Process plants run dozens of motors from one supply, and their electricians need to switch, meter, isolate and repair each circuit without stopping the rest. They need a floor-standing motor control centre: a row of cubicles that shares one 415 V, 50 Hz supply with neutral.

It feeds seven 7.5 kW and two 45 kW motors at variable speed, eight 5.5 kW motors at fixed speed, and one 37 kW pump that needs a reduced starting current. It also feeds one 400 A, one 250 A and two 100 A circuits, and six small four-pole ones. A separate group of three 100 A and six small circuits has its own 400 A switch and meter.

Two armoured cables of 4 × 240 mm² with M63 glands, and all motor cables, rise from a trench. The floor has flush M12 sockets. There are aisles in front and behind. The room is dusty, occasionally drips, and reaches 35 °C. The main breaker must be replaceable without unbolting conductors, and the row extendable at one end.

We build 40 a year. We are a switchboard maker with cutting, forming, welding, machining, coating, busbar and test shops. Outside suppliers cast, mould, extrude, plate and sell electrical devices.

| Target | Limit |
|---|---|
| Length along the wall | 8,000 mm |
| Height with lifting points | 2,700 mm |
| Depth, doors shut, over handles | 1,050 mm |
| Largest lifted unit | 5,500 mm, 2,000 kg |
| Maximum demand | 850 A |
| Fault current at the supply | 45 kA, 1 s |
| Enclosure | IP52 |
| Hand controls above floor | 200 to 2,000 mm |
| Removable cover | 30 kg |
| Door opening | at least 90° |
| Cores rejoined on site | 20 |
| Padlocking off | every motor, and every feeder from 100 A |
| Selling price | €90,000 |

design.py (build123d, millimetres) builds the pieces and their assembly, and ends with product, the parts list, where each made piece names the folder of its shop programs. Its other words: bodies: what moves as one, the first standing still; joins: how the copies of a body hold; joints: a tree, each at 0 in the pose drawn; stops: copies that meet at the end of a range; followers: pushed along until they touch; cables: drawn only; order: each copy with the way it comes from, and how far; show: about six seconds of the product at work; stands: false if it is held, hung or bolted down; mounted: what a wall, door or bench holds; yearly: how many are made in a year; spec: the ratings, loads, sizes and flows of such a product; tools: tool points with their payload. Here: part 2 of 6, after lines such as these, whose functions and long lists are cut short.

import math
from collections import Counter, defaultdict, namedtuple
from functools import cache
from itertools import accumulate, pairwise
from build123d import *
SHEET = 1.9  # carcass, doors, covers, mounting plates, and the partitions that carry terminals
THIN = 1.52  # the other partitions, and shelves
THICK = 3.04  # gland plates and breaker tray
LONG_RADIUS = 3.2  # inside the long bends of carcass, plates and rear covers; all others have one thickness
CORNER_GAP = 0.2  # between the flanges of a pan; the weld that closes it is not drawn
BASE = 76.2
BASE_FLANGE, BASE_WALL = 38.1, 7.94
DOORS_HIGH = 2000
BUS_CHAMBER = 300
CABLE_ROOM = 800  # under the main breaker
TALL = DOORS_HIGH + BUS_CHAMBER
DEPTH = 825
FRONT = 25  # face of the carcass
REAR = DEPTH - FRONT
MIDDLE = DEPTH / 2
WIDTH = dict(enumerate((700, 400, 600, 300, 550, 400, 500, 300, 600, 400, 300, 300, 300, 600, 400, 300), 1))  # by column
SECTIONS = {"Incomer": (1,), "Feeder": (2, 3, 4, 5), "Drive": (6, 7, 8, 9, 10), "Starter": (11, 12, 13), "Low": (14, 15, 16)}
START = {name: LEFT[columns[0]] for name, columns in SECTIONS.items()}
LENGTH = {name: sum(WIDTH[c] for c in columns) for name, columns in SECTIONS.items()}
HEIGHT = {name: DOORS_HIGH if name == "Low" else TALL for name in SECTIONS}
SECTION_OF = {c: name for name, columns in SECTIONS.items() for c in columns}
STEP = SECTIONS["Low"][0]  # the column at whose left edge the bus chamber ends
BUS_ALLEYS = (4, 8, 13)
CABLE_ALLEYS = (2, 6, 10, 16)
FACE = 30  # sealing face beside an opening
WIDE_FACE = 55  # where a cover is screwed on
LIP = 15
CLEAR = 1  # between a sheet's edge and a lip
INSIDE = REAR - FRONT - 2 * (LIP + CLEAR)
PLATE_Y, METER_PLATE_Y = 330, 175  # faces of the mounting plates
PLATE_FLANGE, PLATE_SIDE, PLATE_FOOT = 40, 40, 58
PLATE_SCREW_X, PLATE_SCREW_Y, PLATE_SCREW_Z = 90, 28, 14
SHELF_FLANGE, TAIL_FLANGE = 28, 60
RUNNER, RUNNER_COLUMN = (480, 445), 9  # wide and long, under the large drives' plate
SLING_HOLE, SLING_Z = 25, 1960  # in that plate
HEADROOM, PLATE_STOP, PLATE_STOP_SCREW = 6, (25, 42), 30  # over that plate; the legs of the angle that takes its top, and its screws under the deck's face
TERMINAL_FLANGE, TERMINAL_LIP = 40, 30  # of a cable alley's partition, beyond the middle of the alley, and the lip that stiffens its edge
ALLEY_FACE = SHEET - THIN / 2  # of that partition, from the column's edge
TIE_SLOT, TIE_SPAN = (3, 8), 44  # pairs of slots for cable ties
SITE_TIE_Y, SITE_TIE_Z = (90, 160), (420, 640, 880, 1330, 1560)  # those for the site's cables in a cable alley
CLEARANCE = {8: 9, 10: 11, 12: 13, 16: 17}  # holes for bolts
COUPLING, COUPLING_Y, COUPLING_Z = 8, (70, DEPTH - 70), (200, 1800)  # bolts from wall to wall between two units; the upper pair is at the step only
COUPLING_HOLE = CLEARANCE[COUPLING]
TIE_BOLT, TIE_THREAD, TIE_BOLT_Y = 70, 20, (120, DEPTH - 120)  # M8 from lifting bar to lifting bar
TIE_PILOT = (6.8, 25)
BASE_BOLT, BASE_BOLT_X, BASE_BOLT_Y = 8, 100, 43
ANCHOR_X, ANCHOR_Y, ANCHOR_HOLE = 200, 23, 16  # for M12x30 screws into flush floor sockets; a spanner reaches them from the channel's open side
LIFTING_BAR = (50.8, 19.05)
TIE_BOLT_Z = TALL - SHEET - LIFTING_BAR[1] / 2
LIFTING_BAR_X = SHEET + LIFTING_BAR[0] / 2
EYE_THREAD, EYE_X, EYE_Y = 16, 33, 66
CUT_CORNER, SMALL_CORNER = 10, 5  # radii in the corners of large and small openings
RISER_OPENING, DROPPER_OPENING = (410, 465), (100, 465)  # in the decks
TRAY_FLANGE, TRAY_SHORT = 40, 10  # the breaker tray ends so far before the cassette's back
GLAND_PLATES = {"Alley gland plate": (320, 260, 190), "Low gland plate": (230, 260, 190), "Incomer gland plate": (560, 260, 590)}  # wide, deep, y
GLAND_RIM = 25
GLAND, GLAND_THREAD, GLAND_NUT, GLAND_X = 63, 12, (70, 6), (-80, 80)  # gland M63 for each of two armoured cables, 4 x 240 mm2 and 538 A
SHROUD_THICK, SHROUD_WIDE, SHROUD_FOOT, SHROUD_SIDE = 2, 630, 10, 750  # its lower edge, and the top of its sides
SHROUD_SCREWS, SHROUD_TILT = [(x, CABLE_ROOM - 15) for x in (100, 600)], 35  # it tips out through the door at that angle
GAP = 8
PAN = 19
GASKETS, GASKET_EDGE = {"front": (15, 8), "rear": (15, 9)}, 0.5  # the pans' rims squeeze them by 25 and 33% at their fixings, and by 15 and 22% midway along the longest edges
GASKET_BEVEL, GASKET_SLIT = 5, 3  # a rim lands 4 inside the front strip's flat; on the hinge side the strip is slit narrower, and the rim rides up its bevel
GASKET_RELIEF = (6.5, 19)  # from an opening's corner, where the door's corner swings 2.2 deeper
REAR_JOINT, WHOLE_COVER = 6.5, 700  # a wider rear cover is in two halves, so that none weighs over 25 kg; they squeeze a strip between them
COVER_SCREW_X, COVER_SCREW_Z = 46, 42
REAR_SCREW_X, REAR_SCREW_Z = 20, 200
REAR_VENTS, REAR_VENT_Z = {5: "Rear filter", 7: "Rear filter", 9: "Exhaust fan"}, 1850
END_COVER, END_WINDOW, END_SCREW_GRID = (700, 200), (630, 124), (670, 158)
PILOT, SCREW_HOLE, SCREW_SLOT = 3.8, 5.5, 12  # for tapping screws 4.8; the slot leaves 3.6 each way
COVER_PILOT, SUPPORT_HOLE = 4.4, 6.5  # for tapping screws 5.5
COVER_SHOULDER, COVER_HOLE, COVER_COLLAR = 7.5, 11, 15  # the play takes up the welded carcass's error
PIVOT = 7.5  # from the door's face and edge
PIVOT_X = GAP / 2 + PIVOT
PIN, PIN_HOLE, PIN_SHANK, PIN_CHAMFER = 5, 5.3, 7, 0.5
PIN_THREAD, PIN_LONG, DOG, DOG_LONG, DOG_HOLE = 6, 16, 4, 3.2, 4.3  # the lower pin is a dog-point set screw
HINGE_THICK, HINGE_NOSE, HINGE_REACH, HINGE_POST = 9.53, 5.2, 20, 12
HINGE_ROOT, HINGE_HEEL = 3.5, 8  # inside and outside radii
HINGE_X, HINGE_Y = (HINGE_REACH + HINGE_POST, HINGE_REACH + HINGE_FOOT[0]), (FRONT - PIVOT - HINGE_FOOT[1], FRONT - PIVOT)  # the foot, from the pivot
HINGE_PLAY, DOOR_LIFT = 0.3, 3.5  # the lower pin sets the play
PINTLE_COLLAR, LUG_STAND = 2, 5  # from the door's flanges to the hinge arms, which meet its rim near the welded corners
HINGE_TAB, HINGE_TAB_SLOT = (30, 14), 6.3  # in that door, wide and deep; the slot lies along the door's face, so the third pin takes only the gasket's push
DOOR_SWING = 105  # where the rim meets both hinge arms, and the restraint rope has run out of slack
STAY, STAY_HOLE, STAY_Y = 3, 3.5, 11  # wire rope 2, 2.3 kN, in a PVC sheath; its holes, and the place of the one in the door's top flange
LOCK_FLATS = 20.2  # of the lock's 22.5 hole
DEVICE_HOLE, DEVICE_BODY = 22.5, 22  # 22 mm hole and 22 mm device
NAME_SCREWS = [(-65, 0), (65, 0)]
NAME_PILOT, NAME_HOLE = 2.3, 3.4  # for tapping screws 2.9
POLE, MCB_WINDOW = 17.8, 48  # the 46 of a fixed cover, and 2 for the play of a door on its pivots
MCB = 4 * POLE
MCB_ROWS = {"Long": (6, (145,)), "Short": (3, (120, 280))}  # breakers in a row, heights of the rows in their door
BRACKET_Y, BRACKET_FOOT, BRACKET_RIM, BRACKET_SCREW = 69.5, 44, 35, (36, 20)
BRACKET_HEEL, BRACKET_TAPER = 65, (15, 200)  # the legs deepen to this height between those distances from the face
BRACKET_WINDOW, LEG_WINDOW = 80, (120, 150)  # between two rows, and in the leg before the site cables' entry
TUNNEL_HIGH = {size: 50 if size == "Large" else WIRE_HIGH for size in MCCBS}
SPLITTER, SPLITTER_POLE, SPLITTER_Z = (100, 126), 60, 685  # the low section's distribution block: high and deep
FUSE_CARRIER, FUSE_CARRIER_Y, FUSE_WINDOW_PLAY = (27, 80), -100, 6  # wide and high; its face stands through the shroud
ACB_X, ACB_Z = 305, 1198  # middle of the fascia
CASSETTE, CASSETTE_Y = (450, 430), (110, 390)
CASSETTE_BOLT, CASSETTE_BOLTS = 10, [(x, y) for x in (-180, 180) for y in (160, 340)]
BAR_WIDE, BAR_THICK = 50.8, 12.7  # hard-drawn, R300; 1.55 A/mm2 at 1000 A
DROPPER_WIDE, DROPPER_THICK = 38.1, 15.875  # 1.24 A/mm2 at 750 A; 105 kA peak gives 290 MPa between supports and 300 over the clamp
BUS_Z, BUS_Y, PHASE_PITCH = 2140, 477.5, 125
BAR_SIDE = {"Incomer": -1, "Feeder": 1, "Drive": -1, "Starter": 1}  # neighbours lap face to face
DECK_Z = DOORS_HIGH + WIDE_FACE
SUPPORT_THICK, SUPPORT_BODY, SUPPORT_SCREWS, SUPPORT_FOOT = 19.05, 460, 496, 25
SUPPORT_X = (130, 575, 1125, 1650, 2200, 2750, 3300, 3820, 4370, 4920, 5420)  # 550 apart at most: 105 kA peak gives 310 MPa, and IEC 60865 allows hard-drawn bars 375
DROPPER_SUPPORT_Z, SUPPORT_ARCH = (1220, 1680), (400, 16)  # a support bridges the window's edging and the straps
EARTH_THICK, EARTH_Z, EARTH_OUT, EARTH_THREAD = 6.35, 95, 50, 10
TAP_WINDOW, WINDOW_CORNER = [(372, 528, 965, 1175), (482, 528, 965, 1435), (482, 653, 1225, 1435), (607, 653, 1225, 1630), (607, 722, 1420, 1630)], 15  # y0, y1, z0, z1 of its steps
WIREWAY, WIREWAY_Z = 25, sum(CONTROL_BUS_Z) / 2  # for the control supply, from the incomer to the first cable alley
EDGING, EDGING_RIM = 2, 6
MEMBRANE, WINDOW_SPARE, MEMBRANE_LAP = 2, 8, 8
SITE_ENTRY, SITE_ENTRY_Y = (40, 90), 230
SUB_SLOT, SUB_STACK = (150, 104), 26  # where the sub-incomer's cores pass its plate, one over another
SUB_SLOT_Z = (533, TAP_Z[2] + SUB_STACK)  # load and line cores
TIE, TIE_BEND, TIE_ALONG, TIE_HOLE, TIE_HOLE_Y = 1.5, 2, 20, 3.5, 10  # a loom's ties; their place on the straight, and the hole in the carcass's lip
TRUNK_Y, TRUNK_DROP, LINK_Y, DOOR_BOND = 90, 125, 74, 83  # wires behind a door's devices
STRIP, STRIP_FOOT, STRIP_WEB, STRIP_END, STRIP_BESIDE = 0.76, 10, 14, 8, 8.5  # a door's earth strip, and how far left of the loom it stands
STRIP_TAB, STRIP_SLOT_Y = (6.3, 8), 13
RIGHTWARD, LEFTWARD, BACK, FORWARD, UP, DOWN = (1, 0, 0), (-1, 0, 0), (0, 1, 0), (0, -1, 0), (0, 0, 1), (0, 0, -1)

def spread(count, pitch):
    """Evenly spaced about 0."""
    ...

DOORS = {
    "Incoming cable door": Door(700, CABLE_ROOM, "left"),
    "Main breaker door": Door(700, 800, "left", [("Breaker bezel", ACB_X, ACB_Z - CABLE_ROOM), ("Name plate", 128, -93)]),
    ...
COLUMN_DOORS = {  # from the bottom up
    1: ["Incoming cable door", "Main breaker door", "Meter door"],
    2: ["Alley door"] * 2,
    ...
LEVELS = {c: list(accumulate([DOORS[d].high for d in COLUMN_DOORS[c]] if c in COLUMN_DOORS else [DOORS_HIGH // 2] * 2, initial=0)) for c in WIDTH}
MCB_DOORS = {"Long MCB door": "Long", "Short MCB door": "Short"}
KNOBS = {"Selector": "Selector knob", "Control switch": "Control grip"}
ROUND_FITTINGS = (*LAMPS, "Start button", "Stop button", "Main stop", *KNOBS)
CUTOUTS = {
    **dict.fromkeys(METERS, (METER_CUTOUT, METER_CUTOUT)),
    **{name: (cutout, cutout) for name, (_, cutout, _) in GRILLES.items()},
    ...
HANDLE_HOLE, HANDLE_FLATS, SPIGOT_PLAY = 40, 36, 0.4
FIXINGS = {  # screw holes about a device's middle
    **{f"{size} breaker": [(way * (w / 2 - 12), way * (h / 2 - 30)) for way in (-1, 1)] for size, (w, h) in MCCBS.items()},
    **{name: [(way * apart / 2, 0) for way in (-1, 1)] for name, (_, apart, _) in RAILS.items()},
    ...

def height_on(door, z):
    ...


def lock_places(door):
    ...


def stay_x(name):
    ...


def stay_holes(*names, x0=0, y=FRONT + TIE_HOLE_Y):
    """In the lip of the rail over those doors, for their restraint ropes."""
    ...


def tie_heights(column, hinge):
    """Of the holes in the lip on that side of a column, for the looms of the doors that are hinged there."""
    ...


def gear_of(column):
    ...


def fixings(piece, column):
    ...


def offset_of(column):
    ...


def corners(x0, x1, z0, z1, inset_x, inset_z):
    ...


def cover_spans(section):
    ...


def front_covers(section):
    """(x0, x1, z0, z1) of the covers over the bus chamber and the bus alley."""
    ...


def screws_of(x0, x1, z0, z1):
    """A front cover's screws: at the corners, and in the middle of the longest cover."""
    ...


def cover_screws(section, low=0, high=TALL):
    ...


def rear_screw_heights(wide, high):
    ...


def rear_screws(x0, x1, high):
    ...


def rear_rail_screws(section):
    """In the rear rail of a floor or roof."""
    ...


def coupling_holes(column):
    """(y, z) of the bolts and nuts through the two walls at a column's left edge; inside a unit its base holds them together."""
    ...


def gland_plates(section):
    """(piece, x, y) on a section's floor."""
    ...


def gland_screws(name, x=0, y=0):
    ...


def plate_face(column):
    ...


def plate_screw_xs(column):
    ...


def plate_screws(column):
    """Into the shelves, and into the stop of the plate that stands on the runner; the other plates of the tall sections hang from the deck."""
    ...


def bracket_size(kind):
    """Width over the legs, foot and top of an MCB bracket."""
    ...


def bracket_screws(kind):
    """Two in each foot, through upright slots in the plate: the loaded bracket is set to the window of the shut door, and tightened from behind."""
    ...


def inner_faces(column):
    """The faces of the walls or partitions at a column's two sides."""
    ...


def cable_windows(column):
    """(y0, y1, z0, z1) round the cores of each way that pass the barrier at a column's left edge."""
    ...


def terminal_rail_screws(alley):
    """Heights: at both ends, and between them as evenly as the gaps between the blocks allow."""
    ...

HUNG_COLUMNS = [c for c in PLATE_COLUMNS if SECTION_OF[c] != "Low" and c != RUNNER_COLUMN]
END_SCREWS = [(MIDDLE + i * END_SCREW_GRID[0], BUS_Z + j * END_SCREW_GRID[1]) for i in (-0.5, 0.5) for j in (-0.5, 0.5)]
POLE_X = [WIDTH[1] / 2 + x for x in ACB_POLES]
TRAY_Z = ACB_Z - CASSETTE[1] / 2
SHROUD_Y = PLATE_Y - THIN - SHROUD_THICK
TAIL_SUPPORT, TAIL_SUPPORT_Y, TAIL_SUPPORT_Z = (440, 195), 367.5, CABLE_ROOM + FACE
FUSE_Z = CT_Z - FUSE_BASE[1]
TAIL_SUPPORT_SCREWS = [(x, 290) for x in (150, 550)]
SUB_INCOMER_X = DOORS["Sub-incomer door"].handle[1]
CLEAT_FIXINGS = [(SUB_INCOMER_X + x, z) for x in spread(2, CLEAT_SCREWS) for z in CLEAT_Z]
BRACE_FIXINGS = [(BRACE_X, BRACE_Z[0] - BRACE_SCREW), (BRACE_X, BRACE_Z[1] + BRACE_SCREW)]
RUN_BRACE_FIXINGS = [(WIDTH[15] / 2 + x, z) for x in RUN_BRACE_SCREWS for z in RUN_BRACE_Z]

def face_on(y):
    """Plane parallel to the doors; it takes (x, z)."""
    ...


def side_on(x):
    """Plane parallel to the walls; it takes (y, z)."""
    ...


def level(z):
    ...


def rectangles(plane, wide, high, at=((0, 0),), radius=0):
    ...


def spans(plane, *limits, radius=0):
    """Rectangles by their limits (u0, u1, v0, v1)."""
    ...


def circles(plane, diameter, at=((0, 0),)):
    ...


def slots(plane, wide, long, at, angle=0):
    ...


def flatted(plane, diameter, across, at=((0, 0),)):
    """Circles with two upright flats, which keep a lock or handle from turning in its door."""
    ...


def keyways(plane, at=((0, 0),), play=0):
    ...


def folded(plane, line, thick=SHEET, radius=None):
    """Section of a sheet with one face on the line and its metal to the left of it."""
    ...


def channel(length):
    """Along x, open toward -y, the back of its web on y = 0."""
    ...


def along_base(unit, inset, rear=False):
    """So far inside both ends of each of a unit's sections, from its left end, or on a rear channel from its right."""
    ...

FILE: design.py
def base_channel(unit, rear=False):
    """A rear one is turned half round."""
    length, y = along_base(unit, 0)[-1], BASE_BOLT_Y - FRONT - BASE_FLANGE
    with BuildPart() as part:
        add(channel(length))
        extrude(circles(level(BASE), BASE_BOLT, [(x, y) for x in along_base(unit, BASE_BOLT_X, rear)]), -BASE_WALL, mode=Mode.SUBTRACT)  # tapped M8
        extrude(circles(level(0), ANCHOR_HOLE, [(x, -ANCHOR_Y) for x in along_base(unit, ANCHOR_X, rear)]), BASE_WALL, mode=Mode.SUBTRACT)
    return part.part


def make_cross_channel():
    return channel(REAR - FRONT - 2 * BASE_FLANGE)


def make_incomer_base_channel():
    return base_channel("Incomer")


def make_middle_front_channel():
    return base_channel("Middle")


def make_middle_rear_channel():
    return base_channel("Middle", rear=True)


def make_low_base_channel():
    return base_channel("Low")


# ---------------------------------------------------------------- Carcass

def tap_window(plane, spare=0):
    """For the cores between a bus alley and the room behind the mounting plates: it steps from clamp to clamp, so that no steel rings a single phase."""
    with BuildSketch(plane) as window:
        add(spans(Plane.XY, *TAP_WINDOW, radius=WINDOW_CORNER))
        if spare:
            offset(amount=spare)
    return window.sketch


def strap_slots(plane, *columns):
    """For the straps on the tap cores, in the barriers at those columns' left edges."""
    return spans(plane, *sorted({slot for column in columns for slot in STRAP_SLOTS[column]}))


def wall(section, right=False):
    """Drawn as a section's left wall; a right one is turned half round."""
    high, column = HEIGHT[section], SECTIONS[section][-1] + 1 if right else SECTIONS[section][0]
    earth_side = {1: -1, 17: 1}.get(column, 0)
    outline = [(FACE, REAR - LIP), (FACE, REAR), (0, REAR), (0, FRONT), (FACE, FRONT), (FACE, FRONT + LIP)]
    outside = side_on(0)
    as_placed = Plane((SHEET, DEPTH, 0), FORWARD, LEFTWARD) if right else outside
    with BuildPart() as part:
        extrude(folded(level(0), outline, radius=LONG_RADIUS), high)
        extrude(circles(face_on(FRONT + SHEET if right else REAR), COVER_PILOT, [(REAR_SCREW_X, z) for z in rear_screw_heights(LENGTH[section], high)]), SHEET, mode=Mode.SUBTRACT)
        earth_slot = rectangles(outside, EARTH_THICK * (1 if earth_side else 2) + 1, BAR_WIDE + 1, [(MIDDLE + earth_side * EARTH_THICK / 2, EARTH_Z)])
        extrude(earth_slot, SHEET, mode=Mode.SUBTRACT)
        if high == TALL and column != STEP:
            extrude(rectangles(outside, *END_WINDOW, [(MIDDLE, BUS_Z)], CUT_CORNER), SHEET, mode=Mode.SUBTRACT)
        if column == 1:
            extrude(circles(outside, PILOT, END_SCREWS), SHEET, mode=Mode.SUBTRACT)
        if not earth_side:
            extrude(circles(outside, COUPLING_HOLE, coupling_holes(column) + [(y, TIE_BOLT_Z) for y in TIE_BOLT_Y if column != STEP]), SHEET, mode=Mode.SUBTRACT)
        if ties := tie_heights(column - 1, "right") if right else tie_heights(column, "left"):
            extrude(circles(side_on(FACE), TIE_HOLE, [(REAR - TIE_HOLE_Y if right else FRONT + TIE_HOLE_Y, z) for z in ties]), -SHEET, mode=Mode.SUBTRACT)
        if column == 2:
            extrude(circles(outside, WIREWAY, [(MIDDLE, WIREWAY_Z)]), SHEET, mode=Mode.SUBTRACT)
        if column == STEP:
            extrude(tap_window(as_placed), SHEET, mode=Mode.SUBTRACT)
            extrude(strap_slots(as_placed, column), SHEET, mode=Mode.SUBTRACT)
        if windows := cable_windows(column):
            extrude(spans(as_placed, *windows, radius=SMALL_CORNER), SHEET, mode=Mode.SUBTRACT)
    return part.part


def make_left_end_wall():
    return wall("Incomer")


def make_side_wall():
    return wall("Incomer", right=True)


def make_feeder_left_wall():
    return wall("Feeder")


def make_feeder_right_wall():
    return wall("Feeder", right=True)


def make_drive_left_wall():
    return wall("Drive")


def make_drive_right_wall():
    return wall("Drive", right=True)


def make_starter_left_wall():
    return wall("Starter")


def make_step_wall():
    return wall("Starter", right=True)


def make_low_side_wall():
    return wall("Low")


def make_right_end_wall():
    return wall("Low", right=True)


def tray(length, rail):
    """A floor, or upside down a roof: rails at front and rear, and wings that reach into the walls. The slots for the walls' lips relieve the bends."""
    outline = [(FRONT + LIP, rail), (FRONT, rail), (FRONT, 0), (REAR, 0), (REAR, rail), (REAR - LIP, rail)]
    wing = FACE - 2 * SHEET - CORNER_GAP
    with BuildPart() as part:
        extrude(folded(side_on(FACE), outline, radius=LONG_RADIUS), length - 2 * FACE)
        extrude(rectangles(level(0), length - 2 * SHEET, INSIDE, [(length / 2, MIDDLE)]), SHEET)
        wings = [(SHEET + wing / 2, MIDDLE), (length - SHEET - wing / 2, MIDDLE)]
        extrude(rectangles(level(0), wing, REAR - FRONT - 2 * (SHEET + CORNER_GAP), wings, LONG_RADIUS), SHEET)
    return part.part


def floor(section):
    length = LENGTH[section]
    with BuildPart() as part:
        add(tray(length, WIDE_FACE))
        extrude(circles(level(0), CLEARANCE[BASE_BOLT], corners(0, length, 0, DEPTH, BASE_BOLT_X, BASE_BOLT_Y)), SHEET, mode=Mode.SUBTRACT)
        for name, x, y in gland_plates(section):
            wide, deep, _ = GLAND_PLATES[name]
            extrude(rectangles(level(0), wide - 2 * GLAND_RIM, deep - 2 * GLAND_RIM, [(x, y)], CUT_CORNER), SHEET, mode=Mode.SUBTRACT)
            extrude(circles(level(0), PILOT, gland_screws(name, x, y)), SHEET, mode=Mode.SUBTRACT)
        if screws := cover_screws(section, high=WIDE_FACE):
            extrude(circles(face_on(FRONT), COVER_PILOT, screws), -SHEET, mode=Mode.SUBTRACT)
        if screws := rear_rail_screws(section):
            extrude(circles(face_on(REAR), COVER_PILOT, screws), SHEET, mode=Mode.SUBTRACT)
    return part.part


def roof(section):
    """Drawn upside down, so that its front rail is the one at y = REAR."""
    length = LENGTH[section]
    with BuildPart() as part:
        add(tray(length, FACE if section == "Low" else WIDE_FACE))
        extrude(circles(level(0), CLEARANCE[EYE_THREAD], corners(0, length, 0, DEPTH, EYE_X, EYE_Y)), SHEET, mode=Mode.SUBTRACT)
        if section == "Low":
            for column in SECTIONS[section]:
                extrude(circles(level(FACE), STAY_HOLE, stay_holes(COLUMN_DOORS[column][-1], x0=offset_of(column), y=REAR - TIE_HOLE_Y)), -SHEET, mode=Mode.SUBTRACT)
        if screws := [(x, TALL - z) for x, z in cover_screws(section, low=TALL - WIDE_FACE)]:
            extrude(circles(face_on(REAR), COVER_PILOT, screws), SHEET, mode=Mode.SUBTRACT)
        if screws := rear_rail_screws(section):
            extrude(circles(face_on(FRONT), COVER_PILOT, screws), -SHEET, mode=Mode.SUBTRACT)
    return part.part


def deck(section):
    """Floor of the bus chamber, with the rail over the top doors; z = 0 is the top of the doors"""
    length, back, top = LENGTH[section], MIDDLE + INSIDE / 2 - SHEET, level(WIDE_FACE)
    outline = [(back, WIDE_FACE + LIP), (back, WIDE_FACE), (FRONT, WIDE_FACE), (FRONT, -FACE), (FRONT + LIP, -FACE)]
    relief = LONG_RADIUS + 2 * SHEET
    with BuildPart() as part:
        extrude(folded(side_on(FACE), outline, radius=LONG_RADIUS), length - 2 * FACE)
        extrude(spans(top, (SHEET, length - SHEET, FRONT + LIP + CLEAR, back - relief)), -SHEET)
        for column in SECTIONS[section]:
            x0, x1 = offset_of(column), offset_of(column) + WIDTH[column]
            if column in BUS_ALLEYS:  # the lip is left flat and takes the alley cover's upper screws
                extrude(spans(face_on(FRONT), (x0 + FACE, x1 - FACE, -FACE, relief - FACE)), -LIP, mode=Mode.SUBTRACT)
                extrude(spans(face_on(FRONT), (x0 + FACE + SHEET, x1 - FACE - SHEET, -WIDE_FACE, relief - FACE)), -SHEET)
            if column in (1, *BUS_ALLEYS):  # all four bars pass through one opening, so no steel rings a single phase
                extrude(rectangles(top, *(RISER_OPENING if column == 1 else DROPPER_OPENING), [((x0 + x1) / 2, BUS_Y)], CUT_CORNER), -SHEET, mode=Mode.SUBTRACT)
            if column in COLUMN_DOORS:
                extrude(circles(level(-FACE), STAY_HOLE, stay_holes(COLUMN_DOORS[column][-1], x0=x0)), SHEET, mode=Mode.SUBTRACT)
            if column in HUNG_COLUMNS:
                extrude(circles(top, PILOT, [(x0 + x, plate_face(column) + PLATE_SCREW_Y) for x in plate_screw_xs(column)]), -SHEET, mode=Mode.SUBTRACT)
        y = BUS_Y + BAR_SIDE[section] * BAR_THICK / 2
        feet = [(x - START[section], y + way * SUPPORT_SCREWS / 2) for x in SUPPORT_X if 0 < x - START[section] < length for way in (-1, 1)]
        extrude(circles(top, COVER_PILOT, feet), -SHEET, mode=Mode.SUBTRACT)
        screws = [(x, z - DOORS_HIGH) for x, z in cover_screws(section, DOORS_HIGH - WIDE_FACE, DECK_Z)]
        extrude(circles(face_on(FRONT), COVER_PILOT, screws), -SHEET, mode=Mode.SUBTRACT)
    return part.part


def make_incomer_floor():
    return floor("Incomer")


def make_feeder_floor():
    return floor("Feeder")


def make_drive_floor():
    return floor("Drive")


def make_starter_floor():
    return floor("Starter")


def make_low_floor():
    return floor("Low")


def make_incomer_roof():
    return roof("Incomer")


def make_feeder_roof():
    return roof("Feeder")


def make_drive_roof():
    return roof("Drive")


def make_starter_roof():
    return roof("Starter")


def make_low_roof():
    return roof("Low")


def make_incomer_deck():
    return deck("Incomer")


def make_feeder_deck():
    return deck("Feeder")


def make_drive_deck():
    return deck("Drive")


def make_starter_deck():
    return deck("Starter")


def mullion(length, screws=()):
    """Upright channel between two columns with its ends folded in, its face on y = 0"""
    with BuildPart() as part:
        add(pan(-FACE, FACE, 0, length, LIP, LONG_RADIUS))
        if screws:
            extrude(circles(face_on(0), COVER_PILOT, screws), -SHEET, mode=Mode.SUBTRACT)
    return part.part


def make_mullion():
    """Both lips have the holes for the looms' ties of every column."""
    ties = {z for column in PARTITIONS for z in tie_heights(column, "left") + tie_heights(column - 1, "right")}
    with BuildPart() as part:
        add(mullion(DOORS_HIGH - FACE - WIDE_FACE))
        extrude(circles(side_on(0), TIE_HOLE, [(TIE_HOLE_Y, z - WIDE_FACE) for z in sorted(ties)]), FACE, both=True, mode=Mode.SUBTRACT)
    return part.part


def make_top_mullion():
    return mullion(BUS_CHAMBER - 2 * WIDE_FACE)


def make_rear_mullion():
    return mullion(TALL - 2 * WIDE_FACE, [(way * REAR_SCREW_X, z - WIDE_FACE) for way in (-1, 1) for z in rear_screw_heights(LENGTH["Feeder"], TALL)])


def alley_rail(wide, half, screws=()):
    """Between an alley's two doors or covers"""
    with BuildPart() as part:
        add(pan(FACE, wide - FACE, -half, half, LIP, LONG_RADIUS))
        if screws:
            extrude(circles(face_on(0), COVER_PILOT, screws), -SHEET, mode=Mode.SUBTRACT)
    return part.part


def make_cable_alley_rail():
    with BuildPart() as part:
        add(alley_rail(WIDTH[2], FACE))
        extrude(circles(level(-FACE), STAY_HOLE, stay_holes("Alley door", y=TIE_HOLE_Y)), SHEET, mode=Mode.SUBTRACT)
    return part.part


def make_bus_alley_rail():
    return alley_rail(WIDTH[4], WIDE_FACE, corners(0, WIDTH[4], 0, 0, COVER_SCREW_X, COVER_SCREW_Z))


def partition(column):
    """The barrier at a column's left edge; its tongue reaches into the mullion. It is full depth where it shuts in busbars or carries their cores"""
    top = (DOORS_HIGH if SECTION_OF[column] == "Low" else DECK_Z) - SHEET
    alley = next((c for c in (column - 1, column) if c in CABLE_ALLEYS), None)
    full, inset, thick = not alley and SECTION_OF[column] != "Low", SHEET + LONG_RADIUS + CLEAR, SHEET if alley else THIN
    plane = side_on(-THIN / 2 if alley == column else THIN / 2 - thick)
    with BuildPart() as part:
        if alley:  # the rear edge is folded across the cable alley and carries the terminals
            way, middle = -1 if alley < column else 1, WIDTH[alley] / 2
            face, edge = way * ALLEY_FACE, way * (middle + TERMINAL_FLANGE)
            outline = [(face, MIDDLE - INSIDE / 2), (face, PLATE_Y), (edge, PLATE_Y), (edge, PLATE_Y + TERMINAL_LIP)]
            extrude(folded(level(SHEET), outline[::way], radius=LONG_RADIUS), top - SHEET)
            extrude(circles(face_on(PLATE_Y), PILOT, [(way * middle, z) for z in terminal_rail_screws(alley)]), -thick, mode=Mode.SUBTRACT)
            extrude(rectangles(plane, *TIE_SLOT, [(y + u, z) for y in SITE_TIE_Y for u in spread(2, TIE_SPAN) for z in SITE_TIE_Z]), thick, mode=Mode.SUBTRACT)
        else:
            extrude(spans(plane, (MIDDLE - INSIDE / 2, MIDDLE + INSIDE / 2 if full else PLATE_Y, SHEET, top)), thick)
        extrude(spans(plane, (FRONT + SHEET, REAR - SHEET if full else FRONT + 2 * LIP, WIDE_FACE + inset, DOORS_HIGH - FACE - inset)), thick)
        if full:
            extrude(tap_window(plane), thick, mode=Mode.SUBTRACT)
            extrude(rectangles(plane, 2 * EARTH_THICK + 1, BAR_WIDE + 1, [(MIDDLE, EARTH_Z)]), thick, mode=Mode.SUBTRACT)
            extrude(strap_slots(plane, *[c for c in PARTITIONS if PARTITIONS[c] == PARTITIONS[column]]), thick, mode=Mode.SUBTRACT)
        if column in BUS_ALLEYS:  # for the dropper supports, in either of the two planes of the bars
            feet = [(BUS_Y + side + foot, z) for side in spread(2, DROPPER_THICK) for foot in spread(2, SUPPORT_SCREWS) for z in DROPPER_SUPPORT_Z]
            extrude(circles(plane, COVER_PILOT, feet), thick, mode=Mode.SUBTRACT)
        if windows := cable_windows(column):
            extrude(spans(plane, *windows, radius=SMALL_CORNER), thick, mode=Mode.SUBTRACT)
    return part.part


def make_feeder_alley_partition():
    return partition(3)


def make_bus_partition():
    return partition(4)


def make_partition():
    return partition(5)


def make_left_alley_partition():
    return partition(7)


def make_right_alley_partition():
    return partition(10)


def make_starter_partition():
    return partition(12)


def make_low_partition():
    return partition(15)


def make_low_alley_partition():
    return partition(16)


def membrane(column):
    """A self-adhesive rubber strip over a barrier's windows: it grips each core, keeps it off the steel and shuts the compartment"""
    y0, y1, z0, z1 = zip(*[[limit + way * MEMBRANE_LAP for limit, way in zip(window, (-1, 1, -1, 1))] for window in cable_windows(column)])
    plane, back = side_on(-MEMBRANE / 2), max(y for y in y1 if y < MIDDLE - EARTH_THICK)
    lobes = [(min(y0), *patch) for patch in zip(y1, z0, z1) if patch[0] > back]  # the rest stays before the earth bar
    with BuildPart() as part:
        extrude(spans(plane, (min(y0), back, min(z0), max(z1)), *lobes, radius=SMALL_CORNER), MEMBRANE)
        cores = [core for way in PASSES[column].values() for core in way]
        for size in sorted({across for _, _, across in cores}):
            extrude(circles(plane, size + 0.5, [(y, z) for y, z, across in cores if across == size]), MEMBRANE, mode=Mode.SUBTRACT)
    return part.part


def make_feeder_grommet_strip():
    return membrane(3)


def make_right_drive_grommet_strip():
    return membrane(6)


def make_left_drive_grommet_strip():
    return membrane(7)


def make_large_drive_grommet_strip():
    return membrane(10)


def make_left_starter_grommet_strip():
    return membrane(11)


def make_right_starter_grommet_strip():
    return membrane(12)


def make_outgoing_grommet_strip():
    return membrane(16)


def shelf(column, back=PLATE_Y, flange=SHELF_FLANGE, screws=(), also_over=()):
    """Floor of a compartment with the rail between two doors; z = 0 is the middle of the rail"""
    outline = [(back, FACE - flange), (back, FACE), (FRONT, FACE), (FRONT, -FACE), (FRONT + LIP, -FACE)]
    with BuildPart() as part:
        extrude(folded(side_on(FACE), outline, THIN), WIDTH[column] - 2 * FACE)
        extrude(spans(level(FACE), (*inner_faces(column), FRONT + LIP + CLEAR, back - 4 * THIN)), -THIN)
        extrude(circles(face_on(back), PILOT, screws or [(x, PLATE_SCREW_Z) for x in plate_screw_xs(column)]), THIN, mode=Mode.SUBTRACT)
        extrude(circles(level(-FACE), STAY_HOLE, stay_holes(*COLUMN_DOORS[column][:-1], *also_over)), THIN, mode=Mode.SUBTRACT)
    return part.part


def make_tail_shelf():
    """The tail support lies on it, and the shroud hangs from its rear flange."""
    with BuildPart() as part:
        add(shelf(1, flange=TAIL_FLANGE, screws=[(x, z - CABLE_ROOM) for x, z in SHROUD_SCREWS]))
        extrude(circles(level(FACE), COVER_PILOT, TAIL_SUPPORT_SCREWS), -THIN, mode=Mode.SUBTRACT)
    return part.part


def make_meter_shelf():
    return shelf(1, METER_PLATE_Y)


def make_wide_shelf():
    return shelf(3, also_over=COLUMN_DOORS[9])


def make_right_drive_shelf():
    return shelf(5)


def make_left_drive_shelf():
    return shelf(7)


def make_left_starter_shelf():
    return shelf(11)


def make_right_starter_shelf():
    return shelf(12)


def shelf_slot(plane, spare=0):
    return rectangles(plane, SUB_SLOT[0] + 2 * spare, 2 * (SUB_STACK + spare), radius=CUT_CORNER + spare)


def make_sub_incomer_shelf():
    """The breaker's load cores go down through it."""
    with BuildPart() as part:
        add(shelf(14))
        extrude(shelf_slot(Plane((SUB_INCOMER_X, PLATE_Y - TUNNEL_HIGH["Large"], FACE))), -THIN, mode=Mode.SUBTRACT)
    return part.part


def make_sub_meter_shelf():
    return shelf(14)


def make_outgoing_shelf():
    return shelf(15)


def make_breaker_tray():
    """Carries the main breaker's cassette from wall to wall; its front flange comes down to the shelf and shuts off the supply side"""
    y0, y1 = CASSETTE_Y[0], CASSETTE_Y[1] - TRAY_SHORT
    with BuildPart() as part:
        extrude(folded(side_on(0), [(y1, -TRAY_FLANGE), (y1, 0), (y0, 0), (y0, TAIL_SUPPORT_Z + 3 * CLEAR - TRAY_Z)], THICK), WIDTH[1] / 2 - SHEET, both=True)
        extrude(circles(level(0), CLEARANCE[CASSETTE_BOLT], CASSETTE_BOLTS), -THICK, mode=Mode.SUBTRACT)
    return part.part


def make_plate_runner():
    """A channel welded on the floor: the large drives' plate is set down on it at the rear, slides in, and stands on it"""
    (wide, long), middle = RUNNER, WIDTH[RUNNER_COLUMN] / 2
    outline = [(middle + wide / 2, SHEET), (middle + wide / 2, PLATE_FOOT), (middle - wide / 2, PLATE_FOOT), (middle - wide / 2, SHEET)]
    with BuildPart() as part:
        extrude(folded(face_on(0), outline), long, dir=BACK)
        extrude(circles(level(PLATE_FOOT), PILOT, [(x, PLATE_SCREW_Y) for x in plate_screw_xs(RUNNER_COLUMN)]), -SHEET, mode=Mode.SUBTRACT)
    return part.part


def make_plate_stop():
    """An angle welded under the deck, whose face is z = 0: the large drives' plate is pushed against it and screwed to it, and it shuts the gap over the plate"""
    (flange, leg), middle = PLATE_STOP, WIDTH[RUNNER_COLUMN] / 2
    with BuildPart() as part:
        extrude(folded(side_on(middle), [(0, -SHEET - leg), (0, -SHEET), (-flange, -SHEET)]), middle - PLATE_SIDE, both=True)
        extrude(circles(face_on(0), PILOT, [(x, -PLATE_STOP_SCREW) for x in plate_screw_xs(RUNNER_COLUMN)]), SHEET, mode=Mode.SUBTRACT)
    return part.part


def make_lifting_bar():
    """Under the roof along a left wall, or turned half round along a right one. It is tapped M16 for the eyes; one tie bolt passes it, and the neighbour's screws into it"""
    wide, thick = LIFTING_BAR
    edge, (front, rear) = side_on(-wide / 2), ([(y, -thick / 2)] for y in TIE_BOLT_Y)
    with BuildPart() as part:
        extrude(rectangles(level(0), wide, INSIDE, [(0, MIDDLE)]), -thick)
        extrude(circles(level(0), EYE_THREAD, [(EYE_X - LIFTING_BAR_X, y) for y in (EYE_Y, DEPTH - EYE_Y)]), -thick, mode=Mode.SUBTRACT)
        extrude(circles(edge, COUPLING_HOLE, front), wide, mode=Mode.SUBTRACT)
        extrude(circles(edge, TIE_PILOT[0], rear), TIE_PILOT[1], mode=Mode.SUBTRACT)
        extrude(circles(edge, COUPLING, rear), TIE_THREAD, mode=Mode.SUBTRACT)
    return part.part


def gland_plate(name):
    """Non-magnetic; those of the alleys are drilled on site for the motor cables"""
    with BuildPart() as part:
        extrude(rectangles(level(0), *GLAND_PLATES[name][:2], radius=SMALL_CORNER), THICK)
        extrude(circles(level(0), SCREW_HOLE, gland_screws(name)), THICK, mode=Mode.SUBTRACT)
    return part.part


def make_alley_gland_plate():
    return gland_plate("Alley gland plate")


def make_low_gland_plate():
    return gland_plate("Low gland plate")


def make_incomer_gland_plate():
    with BuildPart() as part:
        add(gland_plate("Incomer gland plate"))
        extrude(circles(level(0), GLAND + 0.3, [(x, 0) for x in GLAND_X]), THICK, mode=Mode.SUBTRACT)  # gland hole M63
    return part.part


def make_shroud():
    """A clear screen from floor to shelf before the tails, which stay live when the main breaker is open. Two screws free it from the front; if it is pushed, its sides bear on the earth bar"""
    (x0, x1), back = [WIDTH[1] / 2 + x for x in spread(2, SHROUD_WIDE)], MIDDLE - EARTH_THICK - CLEAR
    outline, face = [(x0, back), (x0, SHROUD_Y), (x1, SHROUD_Y), (x1, back)], face_on(SHROUD_Y)
    with BuildPart() as part:
        extrude(folded(level(SHROUD_FOOT), outline, SHROUD_THICK, 2 * SHROUD_THICK), SHROUD_SIDE - SHROUD_FOOT)
        extrude(spans(face, (x0 + CUT_CORNER, x1 - CUT_CORNER, SHROUD_FOOT, CABLE_ROOM), radius=CUT_CORNER), -SHROUD_THICK)
        extrude(circles(face, SCREW_HOLE, SHROUD_SCREWS), -SHROUD_THICK, mode=Mode.SUBTRACT)
        carriers = [(x, FUSE_Z + FUSE_CARRIER[1] / 2) for x in POLE_X]
        extrude(rectangles(face, *[size + FUSE_WINDOW_PLAY for size in FUSE_CARRIER], carriers, FUSE_WINDOW_PLAY / 2), -SHROUD_THICK, mode=Mode.SUBTRACT)
    return part.part


def edging(opening, grip):
    """Rubber that lines an opening: a rim on x = 0, and a lip that snaps behind the sheet"""
    with BuildPart() as part:
        extrude(opening(side_on(0), EDGING_RIM), EDGING)
        extrude(opening(side_on(0), 0), -grip)
        extrude(opening(side_on(-grip), 0.8), -EDGING)
        extrude(opening(side_on(0), -EDGING), grip + EDGING, both=True, mode=Mode.SUBTRACT)
    return part.part


def make_partition_edging():
    return edging(tap_window, THIN)


def make_wall_edging():
    return edging(tap_window, 2 * SHEET)


def make_shelf_edging():
    return edging(shelf_slot, THIN)


def make_grommet():
    return edging(lambda plane, spare: circles(plane, WIREWAY + 2 * spare), 2 * SHEET)


def gasket(section, thick, fields, inset):
    """Self-adhesive foam strip as it is laid round those fields of a section"""
    plane = face_on(0)
    with BuildPart() as part:
        extrude(spans(plane, (GASKET_EDGE, LENGTH[section] - GASKET_EDGE, GASKET_EDGE, HEIGHT[section] - GASKET_EDGE)), thick)
        extrude(spans(plane, *[(x0 + inset, x1 - inset, z0 + inset, z1 - inset) for x0, x1, z0, z1 in fields]), thick, mode=Mode.SUBTRACT)
    return part.part


def hinge_cutouts(column):
    """(x0, x1, z0, z1) round the welded feet of a column's hinges, and at the doors' corners beside them."""
    foot_x, cutouts = (PIVOT_X + HINGE_REACH - CLEAR, PIVOT_X + HINGE_X[1] + CLEAR), []
    for _, name, foot in compartments(column):
        door = DOORS[name]
        edge, inward = (offset_of(column), 1) if door.hinge == "left" else (offset_of(column) + door.wide, -1)
        for end, way, stand in ((foot, 1, LUG_STAND), (foot + door.high, -1, PINTLE_COLLAR)):
            arm = GAP / 2 + SHEET + stand
            for xs, zs in ((foot_x, (arm - CORNER_GAP, arm + HINGE_THICK + CORNER_GAP)), (GASKET_RELIEF, GASKET_RELIEF)):
                cutouts.append((*sorted(edge + inward * x for x in xs), *sorted(end + way * z for z in zs)))
    return cutouts


def front_gasket(section):
    """Each door and cover has its own strip, with a closed skin and a bevelled inner edge; neighbours butt"""
    (wide, thick), columns, doors = GASKETS["front"], [c for c in SECTIONS[section] if c in COLUMN_DOORS], []
    for column in columns:
        x0 = offset_of(column) - GASKET_SLIT * (DOORS[COLUMN_DOORS[column][0]].hinge == "left")
        doors += [(x0, x0 + WIDTH[column] + GASKET_SLIT, *levels) for levels in pairwise(LEVELS[column])]
    with BuildPart() as part:
        add(gasket(section, thick, front_covers(section) + doors, wide))
        chamfer(part.faces().sort_by(Axis.Y)[0].inner_wires().edges(), GASKET_BEVEL)
        extrude(spans(face_on(0), *[cutout for column in columns for cutout in hinge_cutouts(column)]), thick, mode=Mode.SUBTRACT)
    return part.part


def rear_gasket(section):
    """With the strip on the upper flanges of the lower covers"""
    length, high, (wide, thick) = LENGTH[section], HEIGHT[section], GASKETS["rear"]
    edge = GASKET_EDGE + wide / 2
    with BuildPart() as part:
        add(gasket(section, thick, [(max(x0, edge), min(x1, length - edge), edge, high - edge) for x0, x1 in cover_spans(section)], wide / 2))
        if length > WHOLE_COVER:
            extrude(rectangles(face_on(-CLEAR), length - 2 * GASKET_EDGE, thick, [(length / 2, high / 2)]), -wide)
    return part.part

# ---------------------------------------------------------------- Doors, covers and mounting plates

def pan(x0, x1, z0, z1, deep, radius):
    """A sheet on y = 0 with four flanges folded back."""
    bend, end = radius + SHEET, SHEET + CORNER_GAP
    with BuildPart() as part:
        extrude(folded(level(z0 + bend), [(x0, deep), (x0, 0), (x1, 0), (x1, deep)], radius=radius), z1 - z0 - 2 * bend)
        extrude(folded(side_on(x0 + bend), [(deep, z1), (0, z1), (0, z0), (deep, z0)], radius=radius), x1 - x0 - 2 * bend)
        flanges = [(x, x + SHEET, z0 + end, z1 - end) for x in (x0, x1 - SHEET)] + [(x0 + end, x1 - end, z, z + SHEET) for z in (z0, z1 - SHEET)]
        extrude(spans(face_on(deep), *flanges), deep - bend)  # the flanges close up at the corners
    return part.part


def leaf(wide, high, radius=SHEET):
    """The pan of a door or cover for an opening of that size."""
    return pan(GAP / 2, wide - GAP / 2, GAP / 2, high - GAP / 2, PAN, radius)


def pivot_x(door):
    return PIVOT_X if door.hinge == "left" else door.wide - PIVOT_X


def door_leaf(name):
    door, face = DOORS[name], face_on(0)
    with BuildPart() as part:
        add(leaf(door.wide, door.high))
        for hole, way in ((PIN_HOLE, 1), (DOG_HOLE, -1)):  # drilled after folding
            extrude(circles(level(door.high / 2), hole, [(pivot_x(door), PIVOT)]), way * door.high / 2, mode=Mode.SUBTRACT)
        extrude(circles(level(door.high - GAP / 2), STAY_HOLE, [(stay_x(name), STAY_Y)]), -SHEET, mode=Mode.SUBTRACT)
        extrude(flatted(face, DEVICE_HOLE, LOCK_FLATS, lock_places(door)), -SHEET, mode=Mode.SUBTRACT)
        if holes := [(x, height_on(door, z)) for piece, x, z in door.fittings if piece in ROUND_FITTINGS]:
            extrude(circles(face, DEVICE_HOLE, holes), -SHEET, mode=Mode.SUBTRACT)
        for piece, x, z in door.fittings:
            if piece in KNOBS:
                extrude(keyways(face, [(x, height_on(door, z))]), -SHEET, mode=Mode.SUBTRACT)
            if piece in CUTOUTS:
                extrude(rectangles(face, *CUTOUTS[piece], [(x, height_on(door, z))]), -SHEET, mode=Mode.SUBTRACT)
            if piece == "Name plate":
                extrude(circles(face, NAME_PILOT, [(x + u, height_on(door, z) + v) for u, v in NAME_SCREWS]), -SHEET, mode=Mode.SUBTRACT)
        if door.handle:
            _, x, z, _ = door.handle
            extrude(flatted(face, HANDLE_HOLE, HANDLE_FLATS, [(x, height_on(door, z))]), -SHEET, mode=Mode.SUBTRACT)
        if name in MCB_DOORS:
            count, rows = MCB_ROWS[MCB_DOORS[name]]
            extrude(rectangles(face, round(count * MCB) + 3, MCB_WINDOW, [(door.wide / 2, z) for z in rows]), -SHEET, mode=Mode.SUBTRACT)
    return part.part


def make_incoming_cable_door():
    return door_leaf("Incoming cable door")


def make_main_breaker_door():
    return door_leaf("Main breaker door")


def make_meter_door():
    return door_leaf("Meter door")


def make_alley_door():
    return door_leaf("Alley door")


def make_long_mcb_door():
    return door_leaf("Long MCB door")


def make_star_delta_door():
    return door_leaf("Star-delta door")


def make_large_feeder_door():
    return door_leaf("Large feeder door")


def make_right_hand_drive_door():
    return door_leaf("Right-hand drive door")


def make_left_hand_drive_door():
    return door_leaf("Left-hand drive door")


def make_medium_feeder_door():
    return door_leaf("Medium feeder door")


def make_large_drive_door():
    return door_leaf("Large drive door")


def make_direct_starter_door():
    return door_leaf("Direct starter door")


def make_small_feeder_door():
    return door_leaf("Small feeder door")


def make_sub_incomer_cable_door():
    return door_leaf("Sub-incomer cable door")


def make_sub_incomer_door():
    return door_leaf("Sub-incomer door")


def make_sub_meter_door():
    return door_leaf("Sub-meter door")


def make_short_mcb_door():
    return door_leaf("Short MCB door")


def make_low_outgoing_door():
    return door_leaf("Low outgoing door")


def make_outgoing_door():
    return door_leaf("Outgoing door")


def make_high_outgoing_door():
    return door_leaf("High outgoing door")


def make_tall_alley_door():
    return door_leaf("Tall alley door")


def make_earth_strip():
    """An angle inside a wired door. Its tab 6.3 takes the push-on earth lead, above the meters; the loom is tied through the slot on z = 0"""
    web, tab_z = side_on(0), TIE_ALONG + DOOR_BOND
    with BuildPart() as part:
        extrude(folded(level(-STRIP_END), [(0, STRIP_WEB), (0, 0), (STRIP_FOOT, 0)], STRIP), STRIP_END + tab_z + STRIP_TAB[0] / 2)
        for wide, z in ((STRIP_TAB[0], tab_z), (2 * STRIP_END, 0)):
            extrude(rectangles(web, STRIP_TAB[1], wide, [(STRIP_WEB + STRIP_TAB[1] / 2, z)]), STRIP)
        chamfer(part.edges().group_by(Axis.Y)[-1].filter_by(Axis.X), 1)
        extrude(rectangles(web, *TIE_SLOT, [(STRIP_SLOT_Y, 0)]), STRIP, mode=Mode.SUBTRACT)
    return part.part


def front_cover(wide, high=BUS_CHAMBER):
    with BuildPart() as part:
        add(leaf(wide, high))
        extrude(circles(face_on(0), COVER_HOLE, screws_of(0, wide, 0, high)), -SHEET, mode=Mode.SUBTRACT)
    return part.part


def make_bus_alley_cover():
    return front_cover(WIDTH[4], DOORS_HIGH / 2)


def rear_cover(wide, high=TALL, vented=()):
    """A lower half, or upside down an upper one; vented: the columns that it covers, up to the one with the vent"""
    top = (high - REAR_JOINT) / 2 if wide > WHOLE_COVER else high - GAP / 2
    with BuildPart() as part:
        add(pan(GAP / 2, wide - GAP / 2, GAP / 2, top, PAN, LONG_RADIUS))
        extrude(circles(face_on(0), COVER_HOLE, [(x, z) for x, z in rear_screws(0, wide, high) if z < top]), -SHEET, mode=Mode.SUBTRACT)
        if vented:
            x = sum(WIDTH[c] for c in vented) - WIDTH[vented[-1]] / 2
            extrude(rectangles(face_on(0), *CUTOUTS[REAR_VENTS[vented[-1]]], [(x, high - REAR_VENT_Z)]), -SHEET, mode=Mode.SUBTRACT)
    return part.part


def make_top_cover_700():
    return front_cover(700)


def make_top_cover_850():
    return front_cover(850)


def make_top_cover_900():
    return front_cover(900)


def make_top_cover_1000():
    return front_cover(1000)


def make_top_cover_1300():
    return front_cover(1300)


def make_rear_cover_700():
    return rear_cover(700)


def make_rear_cover_850():
    return rear_cover(850)


def make_vented_cover_850():
    return rear_cover(850, vented=(4, 5))


def make_vented_cover_900():
    return rear_cover(900, vented=(6, 7))


def make_rear_cover_900():
    return rear_cover(900)


def make_rear_cover_1000():
    return rear_cover(1000)


def make_rear_cover_1300():
    return rear_cover(1300)


def make_vented_cover_1300():
    return rear_cover(1300, vented=(8, 9))


def make_low_rear_cover():
    return rear_cover(LENGTH["Low"], DOORS_HIGH)


def make_end_cover():
    """Closes the bus chamber where the lineup can be extended."""
    with BuildPart() as part:
        extrude(rectangles(side_on(0), *END_COVER, radius=2), SHEET)
        extrude(circles(side_on(0), SCREW_HOLE, [(y - MIDDLE, z - BUS_Z) for y, z in END_SCREWS]), SHEET, mode=Mode.SUBTRACT)
    return part.part


def mounting_plate(column):
    """The back of a column's compartments; the incomer's reaches down round the cassette and screens the risers"""
    wide, low, face = WIDTH[column], SECTION_OF[column] == "Low", face_on(0)
    foot = TRAY_Z + 2 if column == 1 else PLATE_FOOT
    top = DOORS_HIGH - FACE - 3 if low else DECK_Z - SHEET - HEADROOM * (column == RUNNER_COLUMN)
    with BuildPart() as part:
        add(pan(PLATE_SIDE, wide - PLATE_SIDE, foot, top, PLATE_FLANGE, LONG_RADIUS))
        extrude(circles(face, PILOT, [(x + u, z + v) for piece, x, z, _ in gear_of(column) for u, v in fixings(piece, column)]), -SHEET, mode=Mode.SUBTRACT)
        extrude(slots(face, SCREW_HOLE, SCREW_SLOT, plate_screws(column), 90) if column == RUNNER_COLUMN else circles(face, SCREW_HOLE, plate_screws(column)), -SHEET, mode=Mode.SUBTRACT)
        if column == RUNNER_COLUMN:
            extrude(circles(face, SLING_HOLE, [(x, SLING_Z) for x in plate_screw_xs(column)]), -SHEET, mode=Mode.SUBTRACT)
            extrude(circles(level(foot), SCREW_HOLE, [(x, PLATE_SCREW_Y) for x in plate_screw_xs(column)]), SHEET, mode=Mode.SUBTRACT)
        if kind := MCB_DOORS.get(COLUMN_DOORS[column][0]):
            extrude(slots(face, SCREW_HOLE, SCREW_SLOT, [(wide / 2 + x, z) for x, z in bracket_screws(kind)], 90), -SHEET, mode=Mode.SUBTRACT)
        if column == 1:
            extrude(rectangles(face, CASSETTE[0] + 4, CASSETTE[1] + 4, [(wide / 2, ACB_Z)]), -PLATE_FLANGE, mode=Mode.SUBTRACT)
        if column == 14:
            extrude(rectangles(face, *SUB_SLOT, [(SUB_INCOMER_X, z) for z in SUB_SLOT_Z], CUT_CORNER), -SHEET, mode=Mode.SUBTRACT)
            extrude(circles(face, COVER_PILOT, CLEAT_FIXINGS + BRACE_FIXINGS), -SHEET, mode=Mode.SUBTRACT)
        if column == 15:
            extrude(circles(face, PILOT, [(wide / 2 + x, SPLITTER_Z) for x, _ in FIXINGS["Distribution block"]]), -SHEET, mode=Mode.SUBTRACT)
            extrude(circles(face, COVER_PILOT, RUN_BRACE_FIXINGS), -SHEET, mode=Mode.SUBTRACT)
        if column in HUNG_COLUMNS:
            extrude(circles(level(top), SCREW_HOLE, [(x, PLATE_SCREW_Y) for x in plate_screw_xs(column)]), -SHEET, mode=Mode.SUBTRACT)
    return part.part


def make_meter_plate():
    return mounting_plate(1)


def make_feeder_plate():
    return mounting_plate(3)


def make_right_drive_plate():
    return mounting_plate(5)


def make_left_drive_plate():
    return mounting_plate(7)


def make_large_drive_plate():
    return mounting_plate(9)


def make_left_starter_plate():
    return mounting_plate(11)


def make_right_starter_plate():
    return mounting_plate(12)


def make_sub_incomer_plate():
    return mounting_plate(14)


def make_outgoing_plate():
    return mounting_plate(15)


def mcb_bracket(kind):
    """A deep channel that brings the miniature breakers forward to their door"""
    wide, foot, top = bracket_size(kind)
    half, deep = wide / 2, PLATE_Y - BRACKET_Y
    outline = [(BRACKET_FOOT - half, deep), (-half, deep), (-half, 0), (half, 0), (half, deep), (half - BRACKET_FOOT, deep)]
    with BuildPart() as part:
        extrude(folded(level(BRACKET_HEEL), outline), top - BRACKET_HEEL)
        with BuildSketch(side_on(0)):
            Polygon((0, foot), (0, BRACKET_HEEL), (BRACKET_TAPER[1], BRACKET_HEEL), (BRACKET_TAPER[0], foot), align=None)
        extrude(amount=half, both=True, mode=Mode.SUBTRACT)
        extrude(circles(face_on(0), PILOT, [(x, z) for x, _ in FIXINGS[f"{kind} rail"] for z in MCB_ROWS[kind][1]]), -SHEET, mode=Mode.SUBTRACT)
        extrude(circles(face_on(deep), PILOT, bracket_screws(kind)), SHEET, mode=Mode.SUBTRACT)
        for lower, upper in pairwise(MCB_ROWS[kind][1]):
            extrude(rectangles(face_on(0), round(MCB_ROWS[kind][0] * MCB + POLE), BRACKET_WINDOW, [(0, (lower + upper) / 2)], CUT_CORNER), -SHEET, mode=Mode.SUBTRACT)
            extrude(rectangles(side_on(half), *LEG_WINDOW, [(SITE_ENTRY_Y - BRACKET_Y, (lower + upper) / 2)], CUT_CORNER), -SHEET, mode=Mode.SUBTRACT)
    return part.part


def make_long_mcb_bracket():
    return mcb_bracket("Long")


def make_short_mcb_bracket():
    return mcb_bracket("Short")


# ---------------------------------------------------------------- Concealed hinges, about the pivot

def rim_stop():
    """The y of a door's rim at the end of its swing."""
    swing, inner, rim = math.radians(DOOR_SWING), PIVOT - SHEET, PAN - PIVOT
    return inner * math.sin(swing) + rim * math.cos(swing)


def hinge_arm(hand=1):
    """A gooseneck that lets the door's flange swing in, until its rim stops on the arm."""
    (far, toe), (instep, root), stop = HINGE_X, HINGE_Y, rim_stop()
    outline = [(0, -HINGE_NOSE), (far, -HINGE_NOSE), (far, instep), (toe, instep), (toe, root), (HINGE_REACH, root), (HINGE_REACH, stop), (0, stop)]
    with BuildSketch() as arm:
        Polygon(*[(hand * x, y) for x, y in outline[::hand]], align=None)
        Circle(HINGE_NOSE)
        for x, y, radius in ((HINGE_NOSE, stop, HINGE_ROOT), (HINGE_REACH, stop, HINGE_ROOT), (far, instep, HINGE_ROOT), (far, -HINGE_NOSE, HINGE_HEEL)):
            fillet(arm.vertices().sort_by_distance((hand * x, y))[0], radius)
    return arm.sketch


def pintle(hand):
    """The door hangs on it by its top flange."""
    with BuildPart() as part:
        extrude(hinge_arm(hand), -HINGE_THICK)
        extrude(circles(level(0), PIN_SHANK), PINTLE_COLLAR)
        extrude(circles(level(PINTLE_COLLAR), PIN), DOOR_LIFT - HINGE_PLAY)
        chamfer(part.edges().sort_by(Axis.Z)[-1], PIN_CHAMFER)
    return part.part


def make_left_pintle():
    return pintle(1)


def make_right_pintle():
    return pintle(-1)


def make_hinge_lug():
    with BuildPart() as part:
        extrude(hinge_arm(), HINGE_THICK / 2, both=True)
        Hole(PIN_THREAD / 2)  # tapped M6
    return part.part


def make_middle_lug():
    """For the third hinge, where there is no rail: its post is welded along the wall's lip."""
    near, back, stop = FACE - PIVOT_X, FRONT + LIP - PIVOT, rim_stop()
    far = near + HINGE_POST
    with BuildPart() as part:
        with BuildSketch() as arm:
            Polygon((0, -HINGE_NOSE), (far, -HINGE_NOSE), (far, back), (near, back), (near, stop), (0, stop), align=None)
            Circle(HINGE_NOSE)
            for x, y, radius in ((HINGE_NOSE, stop, HINGE_ROOT), (near, stop, HINGE_ROOT), (far, -HINGE_NOSE, HINGE_HEEL)):
                fillet(arm.vertices().sort_by_distance((x, y))[0], radius)
        extrude(amount=HINGE_THICK / 2, both=True)
        Hole(PIN_THREAD / 2)  # tapped M6
    return part.part


def make_hinge_tab():
    """Welded into the corner of the door's face and flange, under the middle lug; the pin's point turns in its slot."""
    (wide, deep), corner = HINGE_TAB, SHEET - PIVOT
    with BuildPart() as part:
        extrude(spans(level(0), (corner, corner + wide, corner, corner + deep), radius=SHEET + CORNER_GAP), SHEET / 2, both=True)
        extrude(slots(level(0), DOG_HOLE, HINGE_TAB_SLOT, [(0, 0)]), SHEET / 2, both=True, mode=Mode.SUBTRACT)
    return part.part


def make_hinge_pin():
    """ISO 4028, screwed through the lug; its shoulder, on z = 0, keeps the door from lifting off the pintle."""
    top = PIN_LONG - DOG_LONG
    with BuildPart() as part:
        extrude(circles(level(0), PIN_THREAD), top)
        extrude(circles(level(0), DOG), -DOG_LONG)
        chamfer(part.edges().sort_by(Axis.Z)[0], PIN_CHAMFER)
        with BuildSketch(level(top)):
            RegularPolygon(PIN_THREAD / 4, 6, major_radius=False)
        extrude(amount=-3.5, mode=Mode.SUBTRACT)
    return part.part
